Hello,

We are a start-up working on walking therapy for children who can't walk alone. We need a powered exoskeleton that the child wears to walk across a clinic floor, while a therapist walks behind and keeps the balance. The first units must reach pilot clinics this year. After that we expect to build 50 a year, and to change details as the clinics report back.

The children weigh up to 35 kg. They measure 280 to 330 mm from hip to knee, 280 to 320 mm from knee to ankle, and 280 to 310 mm across the hips. The ankle joint lies 75 to 90 mm above the sole of the shoe. Thighs are up to 400 mm round, and shoes up to 210 mm long. One therapist must be able to seat a child and lift it out quickly, and to refit the machine for the next child in ten minutes.

It must power the hips, knees and ankles, and shift the weight from side to side, for level walking and for rising from a chair. We need the hip to move 95° forward and 15° back, the knee to bend 100°, the ankle to move 10° up and 20° down, and 8° sideways each way at the hip, at up to 150°/s. A session lasts 90 minutes on one charge. Our chargers are for 25.2 V lithium-ion packs.

The therapist pushes, pulls and lifts with up to 200 N in each hand, held at a height of up to about 1,100 mm for the smallest child. If power fails or the therapist stops the machine, the child must not sink down, in mid-step or halfway out of a chair. The therapist must still be able to steer. The stop must not depend on software. We will have the machine assessed to IEC 80601-2-78.

It should weigh no more than 16 kg and pass an 800 mm doorway. Whatever touches the child must be wiped or washed.

Regards

The designer's answer:

**1. What the weight asks of each joint**

Child and machine together come to about 53 kg, so one leg carries 520 N at every step.
- **Ankle:** the foot rolls off about its ball, 100 mm ahead of the ankle: 520 × 0.10 = 52 N m.
- **Knee:** rising with both knees bent 90° and the thigh at 340 mm: 260 × 0.34 × sin 45° = 62 N m.
- **Sideways at the hip:** in single stance about 410 N hangs some 110 mm inboard of the standing hip's axis: 45 N m.
- **Forward at the hip:** with the trunk level, 304 N hang 0.25 m ahead of both hips: 304 × 0.25 / 2 = 38 N m.

The four are close enough for one drive design to serve all eight joints.

**2. Drives outside the legs and behind the pelvis**

The hip, knee and ankle drives sit outside the leg, with their outputs facing the child. The alternative is motors on the back with cables to the joints. On a pulley of 30 mm radius, 62 N m means a 2 kN cable, which would also have to cross links that change length by 70 mm.

The sideways drives lie behind the pelvis, 80 mm from the middle. Placed outside the hip covers, their axes would be about 280 mm out, and the same 410 N would ask about 127 N m.

**3. A flat drive with a high ratio**

A single planetary stage of 10:1 would need about 7 N m from the motor. A 50 mm frameless motor, limited to 12.7 A, gives 0.57 N m. A 160:1 strain-wave set at 70% efficiency turns that into 0.57 × 160 × 0.7 = 64 N m, and the rated 0.3 N m into 34 N m. At 4,800 rpm the joint turns at 180°/s.

The leg's load acts 82 mm inboard of the hip and knee outputs, a tilting moment of 43 N m. At the sideways drives it reaches an estimated 81 N m. One crossed-roller bearing, 50 × 66 × 8, takes it in 8 mm of depth; the maker's rating is to be checked against the moment and the weight together, 2 × 81 / 0.058 + 410 = 3,200 N. The drive is 80 mm across and 58.5 mm from output face to motor back, or 64 mm with the knee's brake.

A rod from the output runs up through the hollow rotor shaft and carries a magnet under the joint's own circuit board. The board therefore reads the true joint angle at switch-on.

Each joint ends its travel on two opposite lugs in curved slots. The flanks are 4 × 4.5 mm at a radius of about 28.5 mm, so 64 N m gives 62 MPa. Struck at full motor speed, a single lug would see an estimated 440 MPa, close to the yield of 7075. Two share it at 220 MPa, which presses lug and plate together by about 220 / 72,000 × 10 mm = 0.03 mm. A flank that meets 0.03 mm early therefore takes about (440 + 220) / 2 = 330 MPa.

**4. Knees that lock, other joints that yield**

Each knee has a spring-applied brake of 0.6 N m on the rotor, worth 96 N m at the joint. Brakes on all eight joints would add six more and leave the therapist with a rigid frame. The other joints instead close their motor windings through resistors, which damps them but lets the therapist steer.

The stop button breaks the supply relay's coil directly. It also lowers the threshold of the circuit that burns returned energy, so that drives feeding back can't keep themselves alive.

**5. Legs that match the bones**

Thigh and shank each have a slide, 44 × 18 mm in 7075 aluminium, with 70 mm of travel. Holes at 10 mm steps would leave a joint up to 5 mm off the child's own, so the slide is stepless.
- A screw and a cam lever press it down with about 4 kN each. At a friction of 0.15 on two faces that holds 2,400 N against 520 N.
- Its two rails are 7 × 18 mm. The 43 N m side moment gives 57 MPa in them; with the joints' torques it is an estimated 125 MPa.
- The pelvis sets 10 mm in and 15 mm out on each side, by two M6 screws reached through holes in the belt.

**6. Weight into the foot from behind the heel**

A bracket straight down from the ankle drive would have the shorter load path. But the drive's face is only 24 mm from the footplate's edge, too little for a roll setting and a height setting. The load therefore goes round behind the heel.

That path costs bending: 520 N × 0.19 m = 99 N m in the heel post. Its 28 × 14 mm section carries this at 108 MPa below the pin hole. Like the slides' 125 MPa it returns at every step, so fatigue is to be worked out before release. Three pin holes put the ankle axis 71, 81 or 91 mm above the insole, and the foot rolls 5° each way.

The footplate is cut away below the toes at 18°, so that the foot rolls off on rubber. It offers about 178 mm inside the heel lining, and a 210 mm shoe overhangs by about 32 mm. A longer nose would add weight at the end of the leg.

**7. Back, handles and battery**

A 2.5 mm back plate separates the machine from the child, and has no window at the battery. It is too thin to carry the handles, so two 10 × 22 mm ribs lead their force down to the pelvis plate.

The handles are 22 × 2 mm tube. 200 N at the very tip, 249 mm above the tube's lower run, makes 50 N m and 86 MPa.

The battery is a 25.2 V, 5.7 Ah pack: 144 Wh.

**8. Getting the child in and out**

The cuff shells lie in front of the limb and are open behind. Each hangs on two cam levers in slots that open outward, away from the limb, through a 2.5 mm kink. With both levers flipped, the cuff is moved inward off their studs, comes away to the front, and the child can be lifted out. The kink keeps a loosened cuff from sliding off by itself.

**9. Cables across moving joints**

Each leg has one chain of supply and data, from board to board. It leaves the covers in loops behind the hip, the thigh slide and the knee, with slack for bending and for leg length. Moulded grommets drop into open seats, so a finished harness can be unplugged and lifted out once the covers are off.

**Making 50 a year**
- **Drive housings, flanges and shafts:** 400 drives a year suit turning, with holes drilled afterwards. Aluminium fits are masked before anodising; steel seats are ground.
- **Carriers, slides, heel posts and blocks, pelvis plate:** milled from 7075 in two main set-ups. This asks for pockets open to one face and rounded inner corners.
- **Hip and ankle arms:** 6061 plate, laser-cut, bent in temper T4, then aged to T6.
- **Covers, pans and back shells:** printed in PA12 and painted. A mould would serve 50 shots a year and freeze shapes that the pilots will change.
- **Pads, straps and soles:** cut flat from sheet and webbing.
- **Bought:** gear sets, motors, brakes, bearings, battery, buckles, cam levers.

**Assembly and service**
1. Build each output with its bearing, a chosen shim, the stop plate and the flexspline. Add gear housing, rotor and stator, and the brake at the knees.
2. Screw each drive to its carrier and fit the board.
3. Join slides and links, then add the feet.
4. Build the back with its ribs, pelvis plate, boards and battery. Hang the legs on it.
5. Lay in the harnesses, zero the joints, close the covers.
6. Fit cuffs, handles and vest. Test the stop circuit and the knee brakes.

**Check against the brief**
- **35 kg child:** joint torques not shown. 62 N m asked of 64 at the knee leaves 3%, on an assumed efficiency and evenly loaded legs. So thin a margin is to be tested, as is the motors' heat above their lasting 34 N m; if either fails, the knees need a larger drive.
- **Leg lengths:** met, 270–340 and 265–335 mm.
- **Ankle height:** met to within 5 mm, in 10 mm steps.
- **Hips:** met, 268–318 mm between the pads.
- **Thigh:** met, the pad lets out to 440 mm.
- **Shoes:** 210 mm fits, with the overhang named above.
- **Joint travel:** met. Hip 111°/21°, knee 112°, ankle 15°/25°, sideways 10° each way. With the feet side by side at the middle pelvis width, one leg swung 8° inward alone would touch the other foot, so the two must sway together; the controller needs a limit for that.
- **150°/s:** met unloaded. It needs 18.9 V, and a nearly flat pack gives about 21 V. Under load, to be tested.
- **90 minutes:** to be tested. The pack allows 96 W on average.
- **Charger voltage:** open. The pack is 25.2 V nominal, with seven cells in series, charged at 29.4 V: do your chargers give that? One that ends at 25.2 V is for six cells, wouldn't fill it and must be replaced.
- **Handles:** 200 N to be tested. It gives 86 MPa in the tube and an estimated 190 MPa in the ribs. The handles' tops stand at about 1,100 mm with the legs shortest. Metal left soft beside the weld would bear little more than the 86 MPa, so each tube is solution-treated and aged again after welding, and checked for warping.
- **Power loss:** missed in mid-step, where the pelvis can sink sideways; the rest is to be tested. Two knees at 90° ask 62 N m of the brakes' 0.6 × 160 = 96 N m, a margin of 1.5. One knee alone slips past about 66° on the brake. Brakes of 0.4 N m would hold only 64 N m, and let one knee slip past about 42°. With friction, the gears can see up to 96 / 0.7 = 137 N m before a brake slips, over twice the 64 N m allowed as a repeated peak. If the maker's limit for single peaks is lower than 137, the knees need a stronger gear set; their strength is to be tested. Hips and ankles are only damped, so the therapist must keep the trunk up. So are the sideways joints: in mid-step, 45 N m against 0.34 N m for each degree a second can tilt the pelvis at 130° a second, down to the stop. Stronger damping or brakes there have to be worked out. The hips must stay free, or the therapist couldn't steer the legs. With the trunk level, 24 kg of child and 7 kg of machine, an estimated 0.25 m from the hips, ask 304 × 0.25 / 0.3 = 253 N at the grips, of the 400 N in two hands; holding and steering are to be tested.
- **Stop without software:** to be tested; the circuit itself needs none.
- **Seating and release:** missed. One therapist can't hold the machine up and lift a child at the same time; that takes the stand described below.
- **Ten-minute refit:** to be tested. Pelvis, foot and thigh-cuff depth settings need a key.
- **Doorway:** met, about 590 mm over the cable loops at the widest setting.
- **Cleaning:** cuff pads wipe clean if their foam is closed-cell, a grade still to be named. So do the pads at the hips: they are glued on and can't be washed, so they are of the cuff pads' foam and not of fabric. The vest is fabric and must come off for washing. The straps of cuffs and feet are fabric too, but sewn on: missed until they get a fastening that lets them come off for washing. The rest is to be tested.
- **IEC 80601-2-78:** to be tested.
- **16 kg:** missed. Back and pelvis 7.1 kg plus two legs of 5.67 kg make 18.4 kg. The eight drives account for about 5.7 kg of it. We know no cheap way to save 2.4 kg: can the clinics accept a machine of 18.4 kg?

One more weak spot remains. Left alone, the machine tips backward at about 9°, so the therapist can't let go. It needs a stand that holds it by the back while a child is seated or lifted out. Two things have to be worked out: a base that doesn't tip under 53 kg of child and machine, and a catch on the back that the therapist can free while holding the handles.

The model that follows has no stand yet. The stand, the answers on weight and chargers, and the open points above hold up its release, and with it the first units due this year.

design.py (build123d, millimetres) builds the pieces and their assembly, and ends with product, the parts list, where each made piece names the folder of its shop programs. Part 1 of 4:

FILE: design.py
"""Powered gait trainer for children: eight strain-wave drives, telescopic thighs and shanks, a back box with two handles."""
import functools
import math
from collections import defaultdict, namedtuple

from build123d import *


# ---------------------------------------------------------------- skeleton
LEFT, RIGHT = 1, -1
THIGH, SHANK, LENGTH_TRAVEL = 270, 265, 70
ANKLE_Y, ANKLE_Z = 35, 107
HIP_X, ANKLE_X, FOOT_X = 170, 157, 88  # output faces of the drives; middle of the foot
SWAY_X, SWAY_BACK, SWAY_CLOCK = 80, 103, 25  # sideways hip axis, its output face, the turn of its board
TORSO_LEAN, THIGH_LEAN, SHANK_LEAN = 7, 3, 5
HIP_RANGE, KNEE_RANGE, ANKLE_RANGE = (-21, 111), (-2, 112), (-25, 15)  # from the straight leg, stop to stop
SWAY_RANGE, ROLL_RANGE, WIDTH_RANGE = (-10, 10), (-5, 5), (-10, 15)
PLAY, PILOT_PLAY, SPIGOT_PLAY, PIN_PLAY, SLIDE_PLAY, CUT_PLAY, LEAD_IN = 0.1, 0.04, 0.02, 0.03, 0.2, 0.6, 0.4  # the spigots that centre the wave generator are finished to H6/h5
# Rated loads: child and robot, 520 N, on one leg at every step, with up to 64 N m at its joints; 200 N on each handle. Stresses named below are for these.

# ---------------------------------------------------------------- drive; z from the output face outward, x along the link
BARREL_D, GEAR_D, MOTOR_D, STATOR_D, NECK_D = 80, 70, 55, 50, 53
PILOT_D, PILOT_H, HUB_D, ROD_D, ROD_L, ROD_Z = 20, 3, 16, 4, 50, 6.5
RING_BORE, RING_D, RING_Z = 50, 66, (3, 11)  # crossed-roller bearing
SEAL_BORE, SEAL_D, SEAL_Z = 55, 61, (0.7, 2.7)
BALL_BORE, BALL_D, BALL_W, BALL_Z = 10, 19, 5, (31, 52.5)  # two 6800 bearings
RETAINER_Z, CLAMP_Z, FLEX_Z, WAVE_Z, SPLINE_Z = (0.5, 4), (11, 16), (16, 19), (23.5, 29.5), (24, 30)
PLATE_Z, STACK_Z, CARRIER_Z = (30, 33), (37, 49), (36, 44)
BARREL_TOP, MOTOR_SHOULDER, MOTOR_TOP, BOARD_Z, BOARD_T = 35.5, 54.5, 58.5, 61, 1.6
STUB_D, ROTOR_BORE, SHAFT_BORE = 8, 16, 5
WAVE_BORE, WAVE_HUB_D, WAVE_FACE = 20, 35, 27  # the wave generator of the short size-20 set has no hub of its own
LEAD_ANGLES, LEAD_Z, WINDING_D, WINDING_H, BUSH_D, BUSH_Z = (30, -60), 50, 47, 2.5, 6, 49.5  # motor leads, Hall leads
NIP, END_FLOAT = 0.25, 0.15  # the output bearing is 7.88 to 8 wide: its outer seat is short by NIP, so that the retainer always clamps that ring; the rotor floats
SHIM_Z = (RING_Z[0] - 0.2, RING_Z[0])  # chosen from 0.2 to 0.34 for the measured inner ring, which is nipped by 0.01 to 0.03 when the stop plate lies on the flange
BALL_SEAT, WAVE_SEAT = BALL_BORE + 0.005, STUB_D + 0.035  # ground
STUB_Z, FLATS, HUB_SLOT = (21.5, 28), 8.2, 14  # two flats on the shaft's shoulder lie in a slot of the wave hub
BRAKE_D, BRAKE_Z, BRAKE_SEAT, BRAKE_HUB_Z, BRAKE_DISC_Z, BRAKE_LEAD = 53, (55.5, 64), 62, (59, 64), (61, 62.5), 120  # knees only
BRAKE_LIFT, BRAKE_ROD_L = 8, 60  # the knee's board and cover stand so much higher
LUG_Z, LUG_ANGLE, LUG_PLAY, STOP_PLATE_D, SLOT_CUTTER = (11.5, 16.3), 30, 0.3, 61, 3  # end stops: two opposite lugs in the housing run in two slots of the stop plate
OUTPUT_PIN_D, OUTPUT_PIN_Z, HOUSING_PIN_D, HOUSING_PIN_Z, HOUSING_PIN_CIRCLE, HOUSING_PIN_ANGLE = 4, (-3, 15), 2.5, (31, 41), 75, 30  # dowels that clock the stops to both links
LINK_T, LINK_R, BEND_R = 8, 30, 30


def ring(diameter, angles):
    return [(diameter / 2 * math.cos(math.radians(a)), diameter / 2 * math.sin(math.radians(a))) for a in angles]


def both(points):
    """Each point and its twin across the x axis."""
    return [(x, k * y) for x, y in points for k in ((1, -1) if y else (1,))]


def paired(points):
    """Each point and its twin across the y axis."""
    return [(k * x, y) for x, y in points for k in ((1, -1) if x else (1,))]


OUTPUT_BOLTS = ring(38, [a + b for a in range(0, 360, 90) for b in (-13, 13)])
RETAINER_BOLTS = ring(72, range(0, 360, 60))
FLEX_BOLTS, GEAR_BOLTS = ring(24, range(0, 360, 40)), ring(62, range(15, 360, 30))  # the short size-20 set takes 9 M4 and 12 M3
WAVE_BOLTS, OUTPUT_PIN, HOUSING_PIN = ring(26, range(0, 360, 90)), ring(40, [45]), ring(HOUSING_PIN_CIRCLE, [HOUSING_PIN_ANGLE])
BRAKE_BOLTS = ring(43, (90, 210, 330))
BOARD_POSTS = both([(37, 0), (85, 16)])
BUS_PLUG_X, MOTOR_PLUG_X = 71, 50
DRIVE_BOARD = [(-16, 24, 5), (58, 24, 3), (62, 20.5, 2), (89.5, 20.5, 4)]  # half outline: x, y, corner radius

# ---------------------------------------------------------------- links, in the frame of their drive
CARRIER_HALF, SHORT_END, LONG_END, FLANGE_W, FLANGE_Z, HEAD_ROOM = 38, 92, 143, 10, 51, 70  # a flange stands along each edge
SHORT_FLANGE_END, RUN_OUT_R, KNEE_ROOT_R = 80, 10, 4  # the flanges' ends and the knee link's step run out in the radii of ball mills
LONG_COVER_BOLTS, SHORT_COVER_BOLTS = both([(-46, 0), (86, 40)]), both([(-30, 36), (86, 33)])
SLIDE_X, SLIDE_W, SLIDE_T = (47, 221), 44, 18
SLIDE_BOLTS = both([(194, 16), (214, 16)])
SLIDE_DROP = SLIDE_PLAY - PLAY / 2  # the cap holds the slide down on the floor of its guide
SLIDE_TOP = CARRIER_Z[0] - SLIDE_DROP
STOP_X, STOP_D, SLOT_W, TICK_STEP, TICK = 128, 5, 30, 10, (1, 4, 0.2)
GUIDE_X, GUIDE_HALF, GUIDE_T = (100, 172), 42, 23
GUIDE_BOLTS = both([(108, 31), (135, 31)])
CAP_X, CAP_T, CAP_BOLT = (144, 172), 10, (161, 31)
CUFF_STUDS, CUFF_STUD_Z, BRACKET_T, BRACKET_REACH = (121, 150), CARRIER_Z[0] - GUIDE_T / 2, 8, (23.5, 38)
BRACKET_STUD, BRACKET_LUG, SLOT_KINK = 26.5, (15, 26), 2.5  # from the saddle's screws to the levers; the lug's outer end and its height
SADDLE_T, SADDLE_DEPTH, SADDLE_ARM, SADDLE_WRAP, SADDLE_BOLT_ANGLE = 8, 12, 14, 63, 55
SADDLE_FIRST, SADDLE_PITCH, THIGH_SETTINGS = 19, 12, 4  # the thigh's saddle is set 0, 12, 24 or 36 forward, for limbs 68 to 140 across
CUFF_R, CUFF_FLAT, CUFF_H, SHELL_T, PAD_T, PAD_H, WEB_T = 50, 20, 60, 3, 5, 86, 2
CUFF_X, CUFF_RISE = 93, 13
SHELL_WRAP, CUFF_WEB, LOOP_ANGLE, LOOP_T, BAR_D = 105, 38, 17, 1.9, 4  # webbing turns round a bar of BAR_D in every loop and buckle
LOOP_RIVETS = both([(0, 11)])
BAR_Z, U_TURN, BAR_IN = WEB_T + BAR_D / 2, (180, BAR_D / 2), 4.5
KNEE_STEP = ANKLE_X + CARRIER_Z[0] - SLIDE_T - HIP_X

# ---------------------------------------------------------------- leg covers; +y is the rear
WALL, SKIN, PAN_T, RIDGE_Z, ROOF_FALL, GROMMET_Z = 2, 1.6, 1.6, 71, 0.15, 50
HIP_COVER = [(-67, 79, 60), (137, 36, 34)]
KNEE_COVER = [(-61, 25, 59), (-25, 61, 59), (16, 61, 55), (52, 47, 70), (97, 47, 12)]
ANKLE_COVER = [(-55, -56, 14), (137, -62, 16), (137, 54, 22), (-55, 54, 50)]
ANKLE_LID = [(-34, -47, 46), (134, -58, 36), (134, 49, 36), (-34, 53, 50)]
HIP_ROOF, KNEE_ROOF = [(-75, 4), (10, 0), (85, 1), (145, 9)], [(-70, 6), (0, 0), (50, 0), (100, 0.5)]  # x, fall of the ridge
KNEE_SCOOP, KNEE_FLANK_BOLTS = (52, -63, 93 + BRAKE_LIFT, 42), (69, 79)  # centre and radius; the two screws in the cover's front flank
KNEE_SHOULDER = [(0, 0, 50), (0.1, 1.5, 58), (0.6, 4.5, 63), (2.5, 9, 68), (6, 14, 73), (13, 22, 80)]  # inset beside the board, inset round the drive, height
SHOULDER = [(by, by, z) for by, z in ((0, 50), (0.6, 55), (2.5, 60), (6, 65), (13, 72))]  # the hip's
Exit = namedtuple("Exit", "x y heading splay d z", defaults=(GROMMET_Z,))
BUS_D, SENSE_D, BARB, GROMMET_WALL, GROMMET_L = 7, 2.5, 0.4, 1.5, 10
HIP_EXITS = {"in": Exit(-42, 55, 112, 20, BUS_D), "out": Exit(BUS_PLUG_X, 50, 90, -25, BUS_D)}
KNEE_EXITS = {"in": Exit(BUS_PLUG_X, 48, 90, -25, BUS_D, GROMMET_Z + BRAKE_LIFT), "out": Exit(8, 59, 90, 30, BUS_D)}
ANKLE_EXITS = {"in": Exit(BUS_PLUG_X, 53, 90, 0, BUS_D), "foot": Exit(14, 52, 90, -25, SENSE_D)}

# ---------------------------------------------------------------- foot; origin on the floor under the ankle axis
FOOT_W, FOOT_T, TOE, BALL, HEEL, SOLE_T, INSOLE_T = 90, 10, 122, 100, 61, 3, 3
ROCKER = (18, 5)  # from BALL to the toe, plate and sole rise by this angle, round this radius
POST_W, POST_T, POST_Y, POST_FOOT, POST_TOP = 28, 14, 83, 23, 119
DECK, SPUR, POST_BOLTS = SOLE_T + FOOT_T, POST_Y + POST_FOOT, paired([(7.5, POST_Y + 16)])
BLOCK_W, BLOCK_Z, BLOCK_FLOOR, BLOCK_GROOVE, ROLL_ARM, PIVOT_D = 66, (-33, 50), 6, 44, 30, 6
BLOCK_BROW, GROOVE_TOP = 30, 35  # above the brow the block's face leans back by the ankle's toe-down travel
FOOT_HEIGHTS = (-26, -16, -6)  # the roll pin's three holes put the ankle axis 91, 81 or 71 above the insole
BLOCK_BOLTS = paired([(27.5, -14), (27.5, 14)])
ANKLE_ARM_W, ANKLE_ARM_T, ANKLE_BEND_R = 48, 10, 25
CUP_R, CUP_FRONT, CUP_H, CUP_WALL, CUP_LEDGE, CUP_RIVET = 44, -15, 50, 3, 16, (12, 22)
CUP_BOLTS = paired([(34, -5), (15, HEEL - 14)])
# slope: of the buckle's seat; lap: how far the ladder's tail runs round the far corner; lean: forward, about its two screws; pad: where its padding starts
FootStrap = namedtuple("FootStrap", "y width height radius slope lap lean pad")
TOE_STRAP, INSTEP_STRAP, FOOT_STRAP_T = FootStrap(-66, 45, 46, 27, 50, 20, 0, DECK + INSOLE_T), FootStrap(4, 40, 95, 36, 70, 50, 35, 53), 4
TONGUE_W, LADDER_W, LADDER_T, TOOTH, RATCHET_L, RATCHET_BASE, RATCHET_R, STRAP_FOOT = 24, 17, 2, (3, 0.8), 26, 2, 20, 1
SENSOR_Y, SENSOR_END = (-74, 20), 49

# ---------------------------------------------------------------- pelvis and back; y up the back, z rearward from the hip axis
BACK_Z, BACK_T, SEAT_T = 114.5, 2.5, 4
INSIDE_Z, PELVIS_Z = BACK_Z + BACK_T, SWAY_BACK + CARRIER_Z[0]
HIP_ARM_W, HIP_ARM_T, HIP_ARM_END, WIDTH_ARM_T, WIDTH_BOLT = 54, 12, 28, 12, 28
HIP_ARM_BACK = SWAY_BACK - WIDTH_ARM_T - HIP_ARM_T
WING_BOLTS, WING_T = both([(43, 14)]), 9
WING = [(24, -24, 6), (58, -24, 6), (58, 100, 14), (8, 100, 14), (8, 46, 10), (24, 32, 12)]
RIB_X, RIB_W, RIB_Y, RIB_FOOT_Y, YOKE_Y = 76, 10, (46, 225), (58, 87), (180, 217)
RIB_HEAD_Y, NECK_T, BRIDGE_Y = (190, 207), 13, (42, 62)  # the pelvis plate is so thick from each drive to its spine rib, and in the bridge between them
RIB_FOOT_BOLTS, RIB_HEAD_BOLTS = (paired([(RIB_X, y) for y in rows]) for rows in (RIB_FOOT_Y, RIB_HEAD_Y))
WAIST_Y, SHOULDER_Y, BOX_Y, SEAM_Z, SHELL_Z = 70, 171, (227, 410), 148, 164
BOX = [(100, BOX_Y[0], 8), (122, 247, 12), (122, BOX_Y[1], 26)]
BOX_SIDE = [(BOX_Y[0] - 12, SEAM_Z - 10, 0), (BOX_Y[1] + 5, SEAM_Z - 10, 0), (402, 172, 14), (267, 222, 22), (BOX_Y[0] - 12, 164, 0)]
BATTERY_COVER = [(WAIST_Y, 109, 173), (150, 128, 196), (SHOULDER_Y, 106, 190)]  # y, half width, rear face
LID_NOTCH = (-80, -15, 398, SEAM_Z + 8)  # the step in the lid's upper edge: from and to in x, its floor and its front
NECK_HALF, NECK_Z, CABLE_WAY = 67, 172, 42
PELVIS = [(130, -50, 48), (130, 22, 40), (109, WAIST_Y, 0)]
BOX_TOP_BOLTS, BOX_SIDE_BOLTS = paired([(0, 402), (73, 402)]), paired([(114, 380), (114, 254)])
BATTERY_COVER_BOLTS, PELVIS_BOLTS = paired([(119, 144), (106, 88)]), paired([(118, 34), (28, -43.5)])
LIFTER_X, LIFTER_Y = 42, (394, 377)
LIFTER_BOLTS = paired([(LIFTER_X, y) for y in LIFTER_Y])
BATTERY, BATTERY_Y, TIE_X, TIE_H = (136, 68, 42), 131, 65, 6
POWER_BOARD, MAIN_BOARD, RAIL_X, BOSS_H = (156, 76, 292), (120, 44, 362), 55, 9  # width, height, y
POWER_SOCKETS = {"J1": (0, -28), "J2": (-28, -30), "J3": (28, -30), "J4": (48, 4), "J5": (34, 26), "J6": (-49, 6), "J7": (-36.5, 31), "J8": (69, -24)}
MAIN_FUSE = (0, -8.5)
RESISTOR, RESISTOR_Y, RESISTOR_FOOT = (50, 29, 15), 245, 2.5  # the chopper's resistor, bolted to the back plate
RESISTOR_BOLTS = [(k * 19.85, RESISTOR_Y + k * 10.7) for k in (1, -1)]  # the hole pattern of 50 W housed resistors
VENT, VENT_PITCH, VENTS, VENT_Y, INLET_Z = (16, 2.5), 7, 17, 48, 197  # slots in the lid, under its bulge and high on its slope
MAIN_SOCKETS, LINK_NETS = {"J1": (-22, -10), "J2": (0, 4)}, "+3V3 GND CANH CANL ENABLE STOP V_BAT PRECHARGE CHARGER CHOPPER"
DISPLAY, DISPLAY_Z = (56, 22), 133
CONTROLS = {"stop": (0, 8), "switch": (70, -25), "charge": (-70, -25)}  # on the lid's slope
PELVIS_EXIT = Exit(114, -36, -45, 0, BUS_D, 157)
HANDLE_X, HANDLE_Y, HANDLE_Z, HANDLE_R, TUBE_D, TUBE_WALL = 181, (190, 412), 150, 50, 22, 2
GRIP_D, GRIP_TOP, TIP_TOP, TIP_BOLT_Y, TIP_RECESS = 30, 378, 439, 390, 0.7
NOSE_BOLT, NOSE_SEAT, FINGER_REST = (20, 41), 10, 4  # forward and up from the end of the grip
YOKE_X, LUG_T, LUG_PIN, LUG_LEVER = (RIB_X + RIB_W / 2, 110), 5, (-9, 17), (28, 17)  # pin and lever: rearward and up from the tube; the lever stands clear of the grip

# ---------------------------------------------------------------- vest
FOAM_T, VEST_T, LUMBAR_T, VEST_Y = 20, 3, 17, (46, 262)
BELT_BOLT_X, BELT_BOLT_Y, SPACER_HOLE = 52, 70, 15  # the belt is bolted to the back plate on two spacers
BELT_BOLTS = paired([(BELT_BOLT_X, BELT_BOLT_Y)])
VEST_Z = BACK_Z - FOAM_T - VEST_T
BELT_HALF, BELT_Z, BELT_Y, BELT_R = 135, (-55, VEST_Z - LUMBAR_T), (-15, 100), 45
STRAP_X, STRAP_W, STRAP_Y, STRAP_R, STRAP_TURN, STRAP_DROP = 65, 56, (190, 228), 29, 170, 136
STRAP_SLANT, STRAP_SWEEP, LOCK_X, LOCK_DROP, BAND_W, BAND_DROP = 91, 58, 115, 143, 15, 16
PIPING_X, PIPING_START = 49, 125  # the taped seam over each shoulder: from the middle, and from this angle of the turn
BELT_BUCKLE, SEAT_BUCKLE, CHEST_BUCKLE, LIFTER_LOCK, STRAP_LOCK = (76, 58, 12), (44, 44, 9), (46, 26, 8), (38, 31, 7), (30, 26, 7)  # length, width, height
BELT_JOINT, KEY_HOLE, SEAT_TOP, SEAT_BUCKLE_Y, CHEST_X = 26, 10, 20, -30, 108
LIFTER_SLANT, LIFTER_R, LIFTER_ANCHOR, LIFTER_LOOP, LIFTER_TAIL = 22, 10, 36, 17, 35
TAIL_L, TAIL_W, TAIL_TURN_UP, TAIL_LEAN = 560, 20, 75, 2  # both shoulder adjusters are cut alike
TAIL_SLOT, TAIL_SLOT_Y = (19, 69), (54, 60)  # where they pass the belt's rear corners: from and to in degrees, and in height

# ---------------------------------------------------------------- features that the pieces share
PITCH = {2: 0.4, 3: 0.5, 4: 0.7, 5: 0.8, 6: 1.0}
CLEAR = {2: 2.4, 3: 3.4, 4: 4.5, 5: 5.5, 6: 6.6}
REAM_RUN, DRILL_POINT = 1, 0.3  # on the mill a blind reamed hole is drilled so much deeper; in a jig it ends in the drill's point
UP, DOWN = (0, 0, 1), (0, 0, -1)
ON_FACE = (Align.CENTER, Align.CENTER, Align.MIN)
Bores = namedtuple("Bores", "mouths way d depth kind blind recess sink pointed", defaults=("drill", False, None, None, False))
Blank = namedtuple("Blank", "flat t folds", defaults=((),))


def level(points, z):
    return [(x, y, z) for x, y in points]


def bore(*groups):
    """Drills, taps or reams the piece being built. A blind thread's pilot runs two pitches deeper."""
    for g in groups:
        with Locations(*[Plane(m, z_dir=g.way) for m in g.mouths]):
            Cylinder(g.d / 2, g.depth, align=ON_FACE, mode=Mode.SUBTRACT)
            if g.kind == "tap" and g.blind:
                Cylinder((g.d - PITCH[g.d]) / 2, g.depth + 2 * PITCH[g.d], align=ON_FACE, mode=Mode.SUBTRACT)
            if g.pointed:
                with Locations((0, 0, g.depth)):
                    Cone(g.d / 2, 0, DRILL_POINT * g.d, align=ON_FACE, mode=Mode.SUBTRACT)
            elif g.kind == "ream" and g.blind:
                Cylinder(round(g.d - 0.2, 1) / 2, g.depth + REAM_RUN, align=ON_FACE, mode=Mode.SUBTRACT)
            if g.recess:
                Cylinder(g.recess[0] / 2, g.recess[1], align=ON_FACE, mode=Mode.SUBTRACT)
            if g.sink:
                Cone(g.sink / 2, g.d / 2, (g.sink - g.d) / 2, align=ON_FACE, mode=Mode.SUBTRACT)


def posts(points, d, z0, z1, mode=Mode.ADD):
    with Locations(*level(points, z0)):
        Cylinder(d / 2, z1 - z0, align=ON_FACE, mode=mode)


def slab(sketch, z0, z1, mode=Mode.ADD, plane=Plane.XY):
    extrude(plane.offset(z0) * sketch, z1 - z0, dir=plane.z_dir, mode=mode)


def outline(corners):
    """A closed outline through corners (x, y, radius)."""
    with BuildSketch(mode=Mode.PRIVATE) as sketch:
        Polygon(*[c[:2] for c in corners], align=None)
        for x, y, r in corners:
            if r:
                fillet(sketch.vertices().sort_by_distance((x, y, 0))[0], r)
    return sketch.sketch


def panel(x0, x1, y0, y1, r=0):
    return outline([(x0, y0, r), (x1, y0, r), (x1, y1, r), (x0, y1, r)])


def about_x(half):
    return [(x, -y, r) for x, y, r in half] + half[::-1]


def about_y(half):
    return half + [(-x, y, r) for x, y, r in half[::-1]]


def inset(corners, by):
    """The corners of an anticlockwise outline, moved inward."""
    moved = []
    for before, (x, y, r), after in zip(corners[-1:] + corners[:-1], corners, corners[1:] + corners[:1]):
        a, b = (Vector(x, y) - Vector(before[:2])).normalized(), (Vector(after[:2]) - Vector(x, y)).normalized()
        shift = Vector(-a.Y - b.Y, a.X + b.X) * (by / (1 + a.dot(b)))
        moved.append((x + shift.X, y + shift.Y, r and max(r - math.copysign(by, a.cross(b).Z), 1.5)))
    return moved


def turned(profile):
    """The corners of a turned section (diameter, z, chamfer), with the chamfers cut."""
    points = []
    for before, (d, z, *edge), after in zip(profile[-1:] + profile[:-1], profile, profile[1:] + profile[:1]):
        for other in (before, after) if edge else ():
            way = Vector((other[0] - d) / 2, other[1] - z).normalized() * edge[0]
            points.append((d + 2 * way.X, z + way.Y))
        if not edge:
            points.append((d, z))
    return points


def half_section(profile):
    return Plane.XZ * outline([(d / 2, z, 0) for d, z in turned(profile)])


def bar(d, length, at):
    """A round bar along y."""
    with Locations(Location(at, (90, 0, 0))):
        Cylinder(d / 2, length)


def sleeve(inner, outer, z0, z1):
    with BuildPart() as part:
        revolve(half_section([(inner, z0), (outer, z0), (outer, z1), (inner, z1)]), Axis.Z)
    return part.part


def k_factor(radius, t):
    return 0.38 if radius <= t else 0.43 if radius <= 3 * t else 0.5


def allowance(angle, radius, t):
    return math.radians(abs(angle)) * (radius + k_factor(radius, t) * t)


def develop(path, t):
    """A path of straights and (angle, inner radius): its length in the flat, and its folds (start, angle, radius)."""
    x, folds = 0, []
    for step in path:
        if isinstance(step, tuple):
            folds.append((x, *step))
        x += allowance(*step, t) if isinstance(step, tuple) else step
    return x, folds


def leg_places(blank):
    """Where each straight of the flat lies after folding."""
    places = [Location()]
    for x, angle, radius in blank.folds:
        z = blank.t + radius if angle > 0 else -radius
        places.append(places[-1] * Pos(x, 0, z) * Rot(0, -angle, 0) * Pos(-x - allowance(angle, radius, blank.t), 0, -z))
    return places


def station(blank, x):
    """Where the point x of the flat lies after folding, be it on a straight or in a bend."""
    folds = [(at, angle * min(1, (x - at) / allowance(angle, r, blank.t)), r) for at, angle, r in blank.folds if at < x]
    return leg_places(blank._replace(folds=folds))[-1] * Pos(x, 0)


def folded(blank, *bores):
    """A flat blank, folded across its x axis and then drilled."""
    far = 2000
    starts = [-far] + [x + allowance(a, r, blank.t) for x, a, r in blank.folds]
    legs = [blank.flat & panel(a, b, -far, far) for a, b in zip(starts, [f[0] for f in blank.folds] + [far])]
    with BuildPart() as part:
        for leg, place, fold in zip(legs, leg_places(blank), [*blank.folds, None]):
            slab(leg, 0, blank.t, plane=Plane(place))
            if fold:
                x, angle, radius = fold
                across = [v.Y for v in leg.vertices() if abs(v.X - x) < 0.001]
                hinge = Axis((x, 0, blank.t + radius if angle > 0 else -radius), (0, -angle, 0))
                revolve(place * (Plane.YZ.offset(x) * panel(min(across), max(across), 0, blank.t)), hinge.located(place), abs(angle))
        bore(*bores)
    return part.part


def band(path, width, t, holes=(), hole_d=CLEAR[4], root=2):
    """A strip of one width. A hole's negative x counts from the far end; root rounds the corners of the near one."""
    length, folds = develop(path, t)
    with BuildSketch(mode=Mode.PRIVATE) as flat:
        add(outline(about_x([(0, width / 2, root), (length, width / 2, 2)])))
        if holes:
            with Locations(*[(x % length, y) for x, y in holes]):
                Circle(hole_d / 2, mode=Mode.SUBTRACT)
    return Blank(flat.sketch, t, folds)


# ================================================================ the drive
C = LEAD_IN
CurvedSlot = namedtuple("CurvedSlot", "start end wall mouth z")  # angles of its flanks; radii of its closed and its open side
END_STOPS = {"Hip": HIP_RANGE, "Knee": KNEE_RANGE, "Ankle": ANKLE_RANGE, "Sway": SWAY_RANGE}
# where the housing's first lug lies on the left leg's stop plate at mid-travel, from the output link's x axis; on the right leg it lies the other way round
SLOT_MIDDLES = {"Hip": -90 - sum(HIP_RANGE) / 2, "Knee": 180 - sum(KNEE_RANGE) / 2, "Ankle": 90 + sum(ANKLE_RANGE) / 2, "Sway": -90 - SWAY_CLOCK}
BARREL_FOOT, FLANGE_TOP = RETAINER_Z[1] + NIP, CLAMP_Z[0]
HOUSING_SLOT = CurvedSlot(LUG_ANGLE / 2, 180 - LUG_ANGLE / 2, STOP_PLATE_D / 2 + LUG_PLAY, NECK_D / 2 - LUG_PLAY, (RING_Z[1], LUG_Z[1]))
GEAR_HOUSING = [(RING_D, BARREL_FOOT, C), (BARREL_D, BARREL_FOOT, C), (BARREL_D, BARREL_TOP, C), (GEAR_D, BARREL_TOP, C), (GEAR_D, SPLINE_Z[0]),
                (NECK_D + 3, SPLINE_Z[0]), (NECK_D + 3, LUG_Z[1] + 1), (NECK_D, LUG_Z[1] + 1), (NECK_D, LUG_Z[0]),
                (STOP_PLATE_D + 1, LUG_Z[0]), (STOP_PLATE_D + 1, RING_Z[1]), (RING_D, RING_Z[1])]
GEAR_HOUSING_BORES = [Bores(level(RETAINER_BOLTS, BARREL_FOOT), UP, 3, 6.5, "tap", True), Bores(level(GEAR_BOLTS, SPLINE_Z[0]), DOWN, 3, 5.8, "tap", True),
                      Bores(level(HOUSING_PIN, BARREL_TOP), DOWN, HOUSING_PIN_D, BARREL_TOP - HOUSING_PIN_Z[0], "ream", True),
                      Bores(level(ring(73, [a for a in range(0, 360, 10) if a % 60]), BARREL_FOOT), UP, 5, 18, blind=True),  # these and the next save weight, under retainer and carrier
                      Bores(level(ring(HOUSING_PIN_CIRCLE, range(45, 385, 10)), BARREL_TOP), DOWN, 3, 12, blind=True), Bores(level(ring(62, range(0, 360, 30)), SPLINE_Z[0]), DOWN, 4, 5.5, blind=True)]
RETAINER = [(SEAL_D, RETAINER_Z[0], C), (BARREL_D, RETAINER_Z[0]), (BARREL_D, RETAINER_Z[1]), (RING_D + PILOT_PLAY, RETAINER_Z[1], C),
            (RING_D + PILOT_PLAY, RING_Z[0]), (SEAL_D, RING_Z[0])]
RETAINER_BORES = [Bores(level(RETAINER_BOLTS, RETAINER_Z[0]), UP, CLEAR[3], RETAINER_Z[1] - RETAINER_Z[0], sink=6.8)]
OUTPUT_FLANGE = [(ROD_D + 0.03, ROD_Z - 1.5), (HUB_D - 1, ROD_Z - 1.5), (HUB_D - 1, -PILOT_H), (PILOT_D - PILOT_PLAY, -PILOT_H, C), (PILOT_D - PILOT_PLAY, 0), (SEAL_BORE, 0, C), (SEAL_BORE, SHIM_Z[0], C), (RING_BORE, SHIM_Z[0]),
                 (RING_BORE, FLANGE_TOP, C), (HUB_D - PILOT_PLAY, FLANGE_TOP), (HUB_D - PILOT_PLAY, FLEX_Z[1], C), (ROD_D + 0.03, FLEX_Z[1])]
OUTPUT_FLANGE_BORES = [Bores(level(OUTPUT_BOLTS + FLEX_BOLTS, FLANGE_TOP), DOWN, 4, FLANGE_TOP, "tap"), Bores(level(OUTPUT_PIN, FLANGE_TOP), DOWN, OUTPUT_PIN_D, FLANGE_TOP, "ream"),
                       Bores(level(ring(39, (135, 225, 315)), FLANGE_TOP), DOWN, 9, 8, blind=True)]
STOP_PLATE = [(HUB_D, CLAMP_Z[0], C), (RING_BORE + 4, CLAMP_Z[0]), (RING_BORE + 4, LUG_Z[0]), (STOP_PLATE_D, LUG_Z[0]), (STOP_PLATE_D, CLAMP_Z[1]), (HUB_D, CLAMP_Z[1])]
CLAMP_T = CLAMP_Z[1] - CLAMP_Z[0]
STOP_PLATE_BORES = [Bores(level(FLEX_BOLTS, CLAMP_Z[1]), DOWN, CLEAR[4], CLAMP_T), Bores(level(OUTPUT_PIN, CLAMP_Z[1]), DOWN, OUTPUT_PIN_D + PIN_PLAY, CLAMP_T, "ream"),
                    Bores(level(ring(41, range(75, 405, 30)), CLAMP_Z[1]), DOWN, 5, CLAMP_T)]
WAVE_HUB = [(STUB_D, STUB_Z[0]), (HUB_SLOT, STUB_Z[0], C), (HUB_SLOT, WAVE_Z[0]), (WAVE_BORE - SPIGOT_PLAY, WAVE_Z[0], C), (WAVE_BORE - SPIGOT_PLAY, WAVE_FACE),
            (WAVE_HUB_D, WAVE_FACE), (WAVE_HUB_D, WAVE_Z[1]), (STUB_D, WAVE_Z[1])]
WAVE_HUB_BORES = [Bores(level(WAVE_BOLTS, WAVE_Z[1]), DOWN, CLEAR[3], WAVE_Z[1] - WAVE_FACE, sink=6.8)]
MOTOR_PLATE = [(BALL_D - 3, PLATE_Z[0]), (GEAR_D - SPIGOT_PLAY, PLATE_Z[0], C), (GEAR_D - SPIGOT_PLAY, PLATE_Z[1]), (BALL_D + 5, PLATE_Z[1]), (BALL_D + 5, BALL_Z[0] + BALL_W, C),
               (BALL_D, BALL_Z[0] + BALL_W, C), (BALL_D, BALL_Z[0]), (BALL_D - 3, BALL_Z[0])]
MOTOR_PLATE_BORES = [Bores(level(GEAR_BOLTS, PLATE_Z[1]), DOWN, CLEAR[3], 3), Bores(level(ring(41, range(0, 360, 45)), PLATE_Z[1]), DOWN, 13, 1.8, "pocket")]
MOTOR_HOUSING = [(STATOR_D + PILOT_PLAY, PLATE_Z[1], C), (GEAR_D - SPIGOT_PLAY, PLATE_Z[1], C), (GEAR_D - SPIGOT_PLAY, CARRIER_Z[0]), (MOTOR_D - PLAY, CARRIER_Z[0]),
                 (MOTOR_D - PLAY, CARRIER_Z[1]), (MOTOR_D - 2, CARRIER_Z[1] + 1), (MOTOR_D - 2, MOTOR_SHOULDER, 1),
                 (BALL_D + 6, MOTOR_SHOULDER), (BALL_D + 6, MOTOR_TOP, C), (BALL_D - 3, MOTOR_TOP),
                 (BALL_D - 3, BALL_Z[1] + BALL_W + END_FLOAT), (BALL_D, BALL_Z[1] + BALL_W + END_FLOAT), (BALL_D, BALL_Z[1], C),
                 (WINDING_D + 1, BALL_Z[1]), (WINDING_D + 1, STACK_Z[1]), (STATOR_D + PILOT_PLAY, STACK_Z[1])]
MOTOR_HOUSING_BORES = [Bores(level(GEAR_BOLTS, PLATE_Z[1]), UP, CLEAR[3], 3), Bores(level(ring(36.5, range(0, 360, 60)), BALL_Z[1]), UP, 10, MOTOR_SHOULDER - BALL_Z[1]),  # vents
                       *[Bores([(x, y, BUSH_Z)], (-x, -y, 0), BUSH_D, 5) for x, y in ring(MOTOR_D, LEAD_ANGLES)]]
KNEE_MOTOR_HOUSING = [(d, BRAKE_Z[0] if z == MOTOR_SHOULDER else z, *edge) for d, z, *edge in MOTOR_HOUSING]
BRAKE_FLOOR = BRAKE_Z[0] - BALL_Z[1]
KNEE_MOTOR_HOUSING_BORES = [MOTOR_HOUSING_BORES[0], MOTOR_HOUSING_BORES[1]._replace(depth=BRAKE_FLOOR), Bores(level(BRAKE_BOLTS, BRAKE_Z[0]), DOWN, 2, BRAKE_FLOOR, "tap"), *MOTOR_HOUSING_BORES[2:]]
ROTOR_SHAFT = [(SHAFT_BORE, STUB_Z[0]), (WAVE_SEAT, STUB_Z[0], C), (WAVE_SEAT, STUB_Z[1]), (BALL_SEAT, STUB_Z[1], 0.2), (BALL_SEAT, BALL_Z[0] + BALL_W),
               (BALL_BORE + 2, BALL_Z[0] + BALL_W), (BALL_BORE + 2, STACK_Z[0]), (ROTOR_BORE - PILOT_PLAY, STACK_Z[0], C), (ROTOR_BORE - PILOT_PLAY, STACK_Z[1]),
               (ROTOR_BORE + 3, STACK_Z[1]), (ROTOR_BORE + 3, STACK_Z[1] + 1), (BALL_BORE + 2, STACK_Z[1] + 1), (BALL_BORE + 2, BALL_Z[1]), (BALL_SEAT, BALL_Z[1]),
               (BALL_SEAT, BALL_Z[1] + BALL_W, C), (SHAFT_BORE, BALL_Z[1] + BALL_W)]
ROTOR_SHAFT_BORES = [Bores([(0, 0, BALL_Z[1] + BALL_W)], DOWN, 7, 25, blind=True, pointed=True)]
KNEE_ROTOR_SHAFT = [*ROTOR_SHAFT[:-2], (BALL_SEAT, BRAKE_HUB_Z[1], C), (SHAFT_BORE, BRAKE_HUB_Z[1])]
HUB_FLATS_Z = (STUB_Z[1], WAVE_Z[1] + 0.3)


def curved_slot(slot):
    """Its flanks are radial and flat: at each the cutter runs on past the closed side."""
    section = Plane.XZ * panel(*sorted((slot.wall, slot.mouth)), *slot.z)
    revolve(Rot(0, 0, slot.start) * section, Axis.Z, slot.end - slot.start, mode=Mode.SUBTRACT)
    with BuildSketch(mode=Mode.PRIVATE) as ends:
        with Locations(*[Rot(0, 0, angle) * Pos((slot.wall + slot.mouth) / 2, k * SLOT_CUTTER / 2) for angle, k in ((slot.start, 1), (slot.end, -1))]):
            SlotCenterToCenter(abs(slot.wall - slot.mouth), SLOT_CUTTER)
    slab(ends.sketch, *slot.z, Mode.SUBTRACT)


def lathe_piece(profile, bores=(), slot=None, flats=()):
    with BuildPart() as part:
        revolve(half_section(profile), Axis.Z)
        bore(*bores)
        for turn in (0, 180) if slot else ():  # two opposite lugs share the blow
            curved_slot(slot._replace(start=slot.start + turn, end=slot.end + turn))
        for z0, z1 in flats:
            for y in (FLATS / 2, -FLATS / 2 - BALL_BORE):
                slab(panel(-BALL_BORE, BALL_BORE, y, y + BALL_BORE), z0, z1, Mode.SUBTRACT)
    return part.part


def make_gear_housing():
    return lathe_piece(GEAR_HOUSING, GEAR_HOUSING_BORES, HOUSING_SLOT)


def make_bearing_retainer():
    return lathe_piece(RETAINER, RETAINER_BORES)


def make_output_flange():
    return lathe_piece(OUTPUT_FLANGE, OUTPUT_FLANGE_BORES)


def housing_turn(joint, side):
    """The sideways drives' housings are turned on their bolt circles, so that their dowels lie below the axis, where the pelvis plate has little stress."""
    return (-120 * side - HOUSING_PIN_ANGLE) * (joint == "Sway")


def stop_slot(joint, side):
    (low, high), middle = END_STOPS[joint], side * SLOT_MIDDLES[joint] + housing_turn(joint, side)
    half = (high - low + LUG_ANGLE) / 2
    return CurvedSlot(middle - half, middle + half, HOUSING_SLOT.mouth, HOUSING_SLOT.wall, CLAMP_Z)


def make_stop_plate(joint, side):
    """Lies solid between flange and flexspline, and its rim clamps the output bearing's inner ring; the dowel lets it on in one position. Its two slots end the joint's travel on two flanks of 4 x 4.5:
    62 MPa at the drive's peak, 145 under the whole weight on a folded knee, 220 if the rotor runs in at full speed."""
    return lathe_piece(STOP_PLATE, STOP_PLATE_BORES, stop_slot(joint, side))


def make_wave_hub():
    """The shaft's flats drive its slot, with 100 MPa at the motor's peak. The press fit centres and keeps it: 0.013 tight at the least when 50 K warm, which alone holds 3.5 N m."""
    with BuildPart() as part:
        add(lathe_piece(WAVE_HUB, WAVE_HUB_BORES))
        slab(panel(-HUB_SLOT / 2, HUB_SLOT / 2, -(FLATS + PLAY) / 2, (FLATS + PLAY) / 2, SLOT_CUTTER / 2), STUB_Z[1], WAVE_Z[1], Mode.SUBTRACT)
    return part.part


def make_motor_plate():
    return lathe_piece(MOTOR_PLATE, MOTOR_PLATE_BORES)


def make_motor_housing():
    return lathe_piece(MOTOR_HOUSING, MOTOR_HOUSING_BORES)


def make_rotor_shaft():
    return lathe_piece(ROTOR_SHAFT, ROTOR_SHAFT_BORES, flats=[HUB_FLATS_Z])


def make_knee_motor_housing():
    """The brake is screwed to its thicker floor, and centred by its bearing boss."""
    return lathe_piece(KNEE_MOTOR_HOUSING, KNEE_MOTOR_HOUSING_BORES)


def make_knee_rotor_shaft():
    """Runs on through the brake, whose hub it drives by two more flats."""
    return lathe_piece(KNEE_ROTOR_SHAFT, flats=[HUB_FLATS_Z, BRAKE_HUB_Z])


def make_brake_body():
    (z0, z1), (low, high), pilot = BRAKE_Z, BRAKE_DISC_Z, BALL_D + 6 + PILOT_PLAY
    body = [(pilot, z0, C), (BRAKE_D, z0), (BRAKE_D, z1, C), (HUB_D, z1), (HUB_D, high + PLAY), (38, high + PLAY), (38, low - PLAY), (HUB_D, low - PLAY),
            (HUB_D, BRAKE_HUB_Z[0]), (pilot, BRAKE_HUB_Z[0])]
    return lathe_piece(body, [Bores(level(BRAKE_BOLTS, z1), DOWN, CLEAR[2], z1 - z0, recess=(4, z1 - BRAKE_SEAT))])


def make_brake_disc():
    """The lined disc, and the hub on whose splines it floats."""
    with BuildPart() as part:
        posts([(0, 0)], HUB_D - 1, *BRAKE_HUB_Z)
        posts([(0, 0)], 37, *BRAKE_DISC_Z)
        with BuildSketch(Plane.XY.offset(BRAKE_HUB_Z[0])):
            Circle((BALL_BORE + PILOT_PLAY) / 2)
            Rectangle(HUB_D, FLATS + PILOT_PLAY, mode=Mode.INTERSECT)
        extrude(amount=BRAKE_HUB_Z[1] - BRAKE_HUB_Z[0], mode=Mode.SUBTRACT)
    return part.part


def make_inner_ring(inner, outer, z0, z1):
    return lathe_piece([(inner, z0, 0.3), (outer, z0), (outer, z1), (inner, z1, 0.3)])


def make_outer_ring(inner, outer, z0, z1, bores=()):
    return lathe_piece([(inner, z0), (outer, z0, 0.3), (outer, z1, 0.3), (inner, z1)], bores)


def make_circular_spline():
    return make_outer_ring(51.2, GEAR_D, *SPLINE_Z, [Bores(level(GEAR_BOLTS, SPLINE_Z[1]), DOWN, CLEAR[3], 6)])


def make_flexspline():
    z0, z1 = FLEX_Z
    cup = [(HUB_D, z0, 0.3), (34, z0), (34, z0 + 1), (51, z0 + 1), (51, WAVE_Z[1]), (50, WAVE_Z[1]), (50, z0 + 1.5), (34, z0 + 1.5), (34, z1), (HUB_D, z1)]
    return lathe_piece(cup, [Bores(level(FLEX_BOLTS, z1), DOWN, CLEAR[4], z1 - z0)])


def make_wave_generator():
    z0, z1 = WAVE_Z
    cam = [(WAVE_BORE, z0), (49.8, z0, 0.3), (49.8, z1), (WAVE_HUB_D + 1, z1), (WAVE_HUB_D + 1, WAVE_FACE), (WAVE_BORE, WAVE_FACE, 0.3)]
    return lathe_piece(cam, [Bores(level(WAVE_BOLTS, WAVE_FACE), DOWN, 3, WAVE_FACE - z0, "tap")])


def make_stator():
    (z0, z1), h = STACK_Z, WINDING_H
    return lathe_piece([(30, z0 - h), (WINDING_D, z0 - h, 1), (WINDING_D, z0), (STATOR_D, z0), (STATOR_D, z1, 0.3), (WINDING_D, z1), (WINDING_D, z1 + h), (30, z1 + h)])


def circuit_board(corners, holes):
    with BuildPart() as part:
        slab(outline(corners), 0, BOARD_T)
        posts(holes, 3.2, 0, BOARD_T, Mode.SUBTRACT)
    return part.part


def make_drive_board():
    return circuit_board(about_x(DRIVE_BOARD), BOARD_POSTS)


# ================================================================ thigh and shank
def pin_seat(way):
    """The blind hole by which a link's face takes the output flange's dowel."""
    return Bores([(x, -way[2] * y, 0) for x, y in OUTPUT_PIN], way, OUTPUT_PIN_D + PIN_PLAY, 0.5 - OUTPUT_PIN_Z[0], "ream", True, pointed=way == UP)


def drive_seat(frame=Location(), top=CARRIER_Z[1], turn=0):
    """The holes by which a plate carries a drive and its board."""
    spots = lambda points: level([tuple((frame * Pos(*p)).position)[:2] for p in points], top)
    return [Bores(spots(GEAR_BOLTS), DOWN, CLEAR[3], LINK_T), Bores(spots(BOARD_POSTS), DOWN, 3, LINK_T, "tap"),
            Bores(spots(ring(HOUSING_PIN_CIRCLE, [HOUSING_PIN_ANGLE + turn])), DOWN, HOUSING_PIN_D + PIN_PLAY, LINK_T, "ream")]


def flank_bolts(y):
    return [(x, y, sum(CARRIER_Z) / 2) for x in KNEE_FLANK_BOLTS]


LONG_CARRIER_BORES = [*drive_seat(), Bores(level(LONG_COVER_BOLTS, CARRIER_Z[1]), DOWN, CLEAR[3], LINK_T), Bores(level(GUIDE_BOLTS, CARRIER_Z[1]), DOWN, 5, LINK_T, "tap"),
                      Bores([(STOP_X, 0, CARRIER_Z[1])], DOWN, STOP_D, LINK_T, "ream"), Bores(level(both([(121.5, 29.5)]), CARRIER_Z[1]), DOWN, 9, LINK_T)]
SHORT_CARRIER_BORES = [*drive_seat(), Bores(level(SHORT_COVER_BOLTS, CARRIER_Z[1]), DOWN, CLEAR[3], LINK_T),
                       Bores([(THIGH - x, y, CARRIER_Z[1]) for x, y in SLIDE_BOLTS], DOWN, 5, LINK_T, "tap"),
                       *[Bores(flank_bolts(k * CARRIER_HALF), (0, -k, 0), 3, 8.5, "tap", True) for k in (1, -1)]]
GUIDE_BORES = [Bores(level(GUIDE_BOLTS, CARRIER_Z[0]), DOWN, CLEAR[5], GUIDE_T), Bores(level(both([CAP_BOLT]), CARRIER_Z[0]), DOWN, 5, GUIDE_T, "tap"),
               *[Bores([(x, k * GUIDE_HALF, CUFF_STUD_Z) for x in CUFF_STUDS], (0, -k, 0), 5, 13.5, "tap", True) for k in (1, -1)]]
SLIDE_BORES = [Bores(level(SLIDE_BOLTS, SLIDE_T), DOWN, CLEAR[5], SLIDE_T)]
CAP_BORES = [Bores([(0, -CAP_BOLT[1], CAP_T)], DOWN, CLEAR[5], CAP_T, recess=(9.5, 4)), Bores([(0, CAP_BOLT[1], CAP_T)], DOWN, CLEAR[5], CAP_T)]
KNEE_LINK_BORES = [Bores(level(OUTPUT_BOLTS, 0), DOWN, CLEAR[4], LINK_T), pin_seat(DOWN), Bores([(SHANK - x, y, KNEE_STEP) for x, y in SLIDE_BOLTS], DOWN, 5, KNEE_STEP + LINK_T, "tap")]


def run_out(x):
    """Blends the flanges of a carrier, which end at x, into its face."""
    with Locations((x, 0, CARRIER_Z[1] + RUN_OUT_R)):
        Cylinder(RUN_OUT_R, BARREL_D, rotation=(90, 0, 90), mode=Mode.SUBTRACT)


def edge_flanges(far_end):
    """The two flanges of a carrier, which rise from beside the drive's axis, pass its screw heads and go on to the corners given."""
    corners = [(0, CARRIER_HALF, 0), (0, HEAD_ROOM / 2 - 1, 0), (9, HEAD_ROOM / 2 - 1, 10), (17, 31, 10), (22, CARRIER_HALF - FLANGE_W, 10), *far_end]
    for k in (1, -1):
        slab(outline([(x, k * y, r) for x, y, r in corners[::k]]), CARRIER_Z[1], FLANGE_Z)
    run_out(0)


def make_long_carrier():
    """Carries the hip or ankle drive, its board and the slide guide. Its flanges bear 85 MPa, or 145 with the sideways drive's torque"""
    (ear_x, ear_y), inner = LONG_COVER_BOLTS[1], CARRIER_HALF - FLANGE_W
    with BuildPart() as part:
        slab(outline(about_x([(-50.5, 4.5, 4), (-38.5, 5, 6), (-26, CARRIER_HALF, 36), (ear_x - 10, CARRIER_HALF, 6), (ear_x - 4, ear_y + 4, 4), (ear_x + 3, ear_y + 4, 4), (ear_x + 10, CARRIER_HALF - 2, 6),
                              (LONG_END, CARRIER_HALF - 2, 5), (LONG_END, 20, 4), (STOP_X + 6, 14, 6)])), *CARRIER_Z)
        edge_flanges([(70, inner, 30), (100, 17, 30), (130, 14, 3), (130, 21, 3), (100, 27, 30), (74, CARRIER_HALF, 30)])
        posts([(0, 0)], MOTOR_D, *CARRIER_Z, Mode.SUBTRACT)
        slab(outline(about_x([(42, inner - 0.5, 8), (68, inner - 0.5, 20), (80, 23, 7)])), *CARRIER_Z, Mode.SUBTRACT)
        slab(outline(about_x([(90, 17, 7), (121, 14, 7)])), *CARRIER_Z, Mode.SUBTRACT)
        bore(*LONG_CARRIER_BORES)
    return part.part


def make_short_carrier():
    """Carries the knee drive and its board, on the end of the thigh's slide"""
    with BuildPart() as part:
        slab(outline(about_x([(-CARRIER_HALF, 41, 8), (-22, 41, 8), (-10, CARRIER_HALF, 12), (SHORT_END, CARRIER_HALF, 5)])), *CARRIER_Z)
        edge_flanges([(56, CARRIER_HALF - FLANGE_W, 30), (SHORT_FLANGE_END, CARRIER_HALF - 5, 0), (SHORT_FLANGE_END, CARRIER_HALF, 0)])
        run_out(SHORT_FLANGE_END)
        posts([(0, 0)], MOTOR_D, *CARRIER_Z, Mode.SUBTRACT)
        slab(panel(42, SHORT_END - 5, -10.5, 10.5, 7), *CARRIER_Z, Mode.SUBTRACT)
        bore(*SHORT_CARRIER_BORES)
    return part.part

def make_slide_guide():
    """The slide's channel. Its walls are lower at the mouth, so that the cap bears on the slide alone. Two pads on each side take a cuff's bracket."""
    top, waist, (near, far) = CARRIER_Z[0], GUIDE_HALF - 6, CUFF_STUDS
    with BuildPart() as part:
        slab(outline(about_x([(GUIDE_X[0], waist, 4), (near - 11, waist, 8), (near - 5, GUIDE_HALF, 2), (near + 5, GUIDE_HALF, 2), (near + 11, waist, 8),
                              (far - 11, waist, 8), (far - 5, GUIDE_HALF, 2), (far + 5, GUIDE_HALF, 2), (far + 11, waist, 8), (GUIDE_X[1], waist, 4)])), top - GUIDE_T, top)
        slab(panel(*GUIDE_X, -(SLIDE_W + SLIDE_PLAY) / 2, (SLIDE_W + SLIDE_PLAY) / 2), top - SLIDE_T - SLIDE_PLAY, top, Mode.SUBTRACT)
        slab(panel(LONG_END, GUIDE_X[1], -GUIDE_HALF, GUIDE_HALF), top - 0.6, top, Mode.SUBTRACT)
        for y in (SLIDE_W / 2 + 2.5, 2.5 - waist):  # pockets under the carrier
            slab(panel(GUIDE_BOLTS[0][0] + 5, GUIDE_BOLTS[-1][0] - 5, y, y + waist - SLIDE_W / 2 - 5, 4), top - 7, top, Mode.SUBTRACT)
        slab(panel(GUIDE_X[0] + 8, CAP_X[0] + 8, -18, 18, 6), top - GUIDE_T, top, Mode.SUBTRACT)
        bore(*GUIDE_BORES)
    return part.part


TICKS = [(x, (SLIDE_W + SLOT_W) / 4) for x in range(GUIDE_X[1] - LENGTH_TRAVEL, GUIDE_X[1] + 1, TICK_STEP)]


def make_slide():
    """Two rails of 7 x 18, at 70 to 125 MPa. The stop pin runs between them; the ticks are read at the guide's mouth, on the inner face, which is in compression."""
    with BuildPart() as part:
        slab(panel(*SLIDE_X, -SLIDE_W / 2, SLIDE_W / 2, 4), 0, SLIDE_T)
        slab(panel(STOP_X - LENGTH_TRAVEL - STOP_D / 2, STOP_X + STOP_D / 2, -SLOT_W / 2, SLOT_W / 2, 6), 0, SLIDE_T, Mode.SUBTRACT)
        slab(outline(about_x([(STOP_X + 7, SLOT_W / 2, 6), (178, SLOT_W / 2, 10), (188, 10.5, 10), (SLIDE_X[1] - 4, 10.5, 6)])), 0, SLIDE_T, Mode.SUBTRACT)
        with BuildSketch(Plane.XY.offset(SLIDE_T)):
            with Locations(*TICKS):
                SlotOverall(TICK[1], TICK[0], rotation=90)
        extrude(amount=-TICK[2], mode=Mode.SUBTRACT)
        bore(*SLIDE_BORES)
    return part.part


def make_clamp_cap():
    """A screw holds one end and a cam lever draws the other down on the slide: 4 kN at each end hold 2400 N at a friction of 0.15."""
    half = CAP_X[1] - CAP_BOLT[0] - 2
    with BuildPart() as part:
        slab(panel(-half, half, 2 - GUIDE_HALF, GUIDE_HALF - 2, 5), 0, CAP_T)
        bore(*CAP_BORES)
    return part.part


def make_knee_link():
    """From the knee's output flange to the shank's slide, which is keyed between two lips."""
    start, end, half = SHANK - SLIDE_X[1], SHANK - SLIDE_BOLTS[0][0] + 11, SLIDE_W / 2 + 5
    with BuildPart() as part:
        slab(outline(about_x([(-LINK_R, LINK_R + 2, LINK_R - 1), (start, half, 0), (end, half, 4)])), -LINK_T, 0)
        slab(outline(about_x([(start, half, 0), (end, half, 4)])), 0, KNEE_STEP + 3)
        fillet(part.edges().filter_by(Axis.Y).sort_by_distance((start, 0, 0))[0], KNEE_ROOT_R)
        slab(panel(start, end, -(SLIDE_W + SLIDE_PLAY) / 2, (SLIDE_W + SLIDE_PLAY) / 2), KNEE_STEP, KNEE_STEP + 3, Mode.SUBTRACT)
        slab(panel(start + 3, end - 3, -10, 10, 6), 2 - LINK_T, KNEE_STEP, Mode.SUBTRACT)
        posts([(0, 0)], PILOT_D, -PILOT_H - 0.5, 0, Mode.SUBTRACT)
        bore(*KNEE_LINK_BORES)
    return part.part


# ================================================================ leg covers
def crowned(corners, rows, wall):
    """An upright wall from the pan, rounding inward through rows of (inset beside the board, inset round the drive, height). With a wall: the room inside it."""
    drawn_in = lambda far, near: [b if c[0] < BARREL_D / 2 else a for c, a, b in zip(corners, inset(corners, far + wall), inset(corners, near + wall))]
    with BuildPart(mode=Mode.PRIVATE) as part:
        loft([Plane.XY.offset(z - wall * (far > 0)) * outline(drawn_in(far, near)) for far, near, z in rows])
        slab(outline(inset(corners, wall)), CARRIER_Z[0] - wall, rows[0][2])
    return part.part


def ridged(corners, rows, ridge, roof, wall):
    """Two shallow faces that meet in a ridge along the link."""
    half = 90
    with BuildPart(mode=Mode.PRIVATE) as part:
        gable = lambda z: outline([(-half, 0, 0), (half, 0, 0), (half, z - half * ROOF_FALL, 0), (0, z, 0), (-half, z - half * ROOF_FALL, 0)])
        loft([Plane.YZ.offset(x) * gable(ridge - wall - fall) for x, fall in roof])
        add(crowned(corners, rows, wall), mode=Mode.INTERSECT)
    return part.part


def knee_body(wall):
    """Ridged like the hip's, with a scoop in its front flank under the cuff lever. Inside, a pad leads its two flank screws to the carrier's edge."""
    with BuildPart(mode=Mode.PRIVATE) as part:
        add(ridged(about_x(KNEE_COVER), KNEE_SHOULDER, RIDGE_Z + BRAKE_LIFT, KNEE_ROOF, wall))
        with Locations(KNEE_SCOOP[:3]):
            Sphere(KNEE_SCOOP[3] + wall, mode=Mode.SUBTRACT)
        if wall:
            slab(panel(KNEE_FLANK_BOLTS[0] - 4, KNEE_FLANK_BOLTS[1] + 4, -BARREL_D, -CARRIER_HALF), 0, CARRIER_Z[1] - 0.5, Mode.SUBTRACT)
    return part.part


def ankle_body(wall):
    """A flat box with the raised, egg-shaped lid on it."""
    with BuildPart(mode=Mode.PRIVATE) as part:
        for corners, top, radius in ((ANKLE_COVER, 57, 7), (ANKLE_LID, RIDGE_Z + 1, 8)):
            with BuildPart() as tier:
                slab(outline(inset(corners, wall)), CARRIER_Z[0] - wall, top - wall)
                fillet(tier.edges().group_by(Axis.Z)[-1], radius - wall)
    return part.part


def exit_place(e):
    """A cable exit: z points out along the cable."""
    return Pos(e.x, e.y, e.z) * Rot(0, 0, e.heading) * Rot(0, 90 - e.splay, 0)


def grommet_seat(place, d):
    """Open toward the cover, so that a finished harness drops in; the groove takes the pull on the grommet's collar."""
    body, collar = d / 2 + GROMMET_WALL, d / 2 + 2 * GROMMET_WALL
    for radius, mouth, half in ((body, body - BARB, GROMMET_L), (collar, collar, 1)):
        with BuildSketch(mode=Mode.PRIVATE) as keyhole:
            Circle(radius)
            add(panel(-2 * collar, 0, -mouth, mouth))
        slab(keyhole.sketch, -half, half, Mode.SUBTRACT, Plane(place))


def exit_lug(e, gap, mode, foot=CARRIER_Z[0] - PAN_T):
    half, top = e.d / 2 + 6 + gap, e.z + e.d / 2 + 2 * GROMMET_WALL + 0.5 + gap
    arch = outline([(-half, foot, 0), (half, foot, 0), (half, top, 1.5), (-half, top, 1.5)])
    slab(arch, -GROMMET_L / 2 - gap, GROMMET_L / 2 + gap, mode, Plane(Pos(e.x, e.y) * Rot(0, 0, e.heading) * Plane.YZ.location))


def guide_relief():
    """Where the carrier, the slide guide and the cuff bracket pass out of a cover."""
    slab(panel(GUIDE_X[0] - 0.5, CAP_X[0], -GUIDE_HALF - 0.5, GUIDE_HALF + 0.5), 0, CARRIER_Z[1] + 0.3, Mode.SUBTRACT)
    slab(panel(CUFF_STUDS[0] - 10, CAP_X[0], -GUIDE_HALF - BRACKET_T - 0.5, 0.5 - GUIDE_HALF), 0, CARRIER_Z[1] + 4, Mode.SUBTRACT)


def leg_cover(body, bolts, exits, *bores):
    with BuildPart(mode=Mode.PRIVATE) as room:
        add(body(SKIN))
        posts(bolts, 8.5, CARRIER_Z[1], RIDGE_Z, Mode.SUBTRACT)
    with BuildPart() as part:
        add(body(0))
        add(room.part, mode=Mode.SUBTRACT)
        posts(bolts, 4, CARRIER_Z[1], CARRIER_Z[1] + 7, Mode.SUBTRACT)
        bore(*bores)
        guide_relief()
        for e in exits.values():
            exit_lug(e, 0.4, Mode.SUBTRACT)
    return part.part


def leg_pan(corners, bolts, exits, end):
    """Closes a cover on the wearer's side, hoods the slide's end and carries the cable exits."""
    top, half, floor = CARRIER_Z[0], SLIDE_W / 2 + 1, CARRIER_Z[0] - SLIDE_T - 4
    with BuildPart() as part:
        slab(outline(corners), top - PAN_T, top)
        loft([Plane.XY.offset(top - PAN_T) * panel(20, end, -half - 6, half + 6), Plane.XY.offset(floor - PAN_T) * panel(20, end, -half - PAN_T, half + PAN_T)])
        slab(panel(0, end + 5, -half, half), floor, top, Mode.SUBTRACT)
        guide_relief()
        posts([(0, 0)], BARREL_D + 2 * CUT_PLAY, 0, top, Mode.SUBTRACT)
        posts(bolts, CLEAR[3], 0, top, Mode.SUBTRACT)
        for e in exits.values():
            exit_lug(e, 0, Mode.ADD)
            grommet_seat(exit_place(e), e.d)
    return part.part


def other_hand(shape):
    with BuildPart() as part:
        add(shape)
        mirror(about=Plane.XZ, mode=Mode.REPLACE)
    return part.part
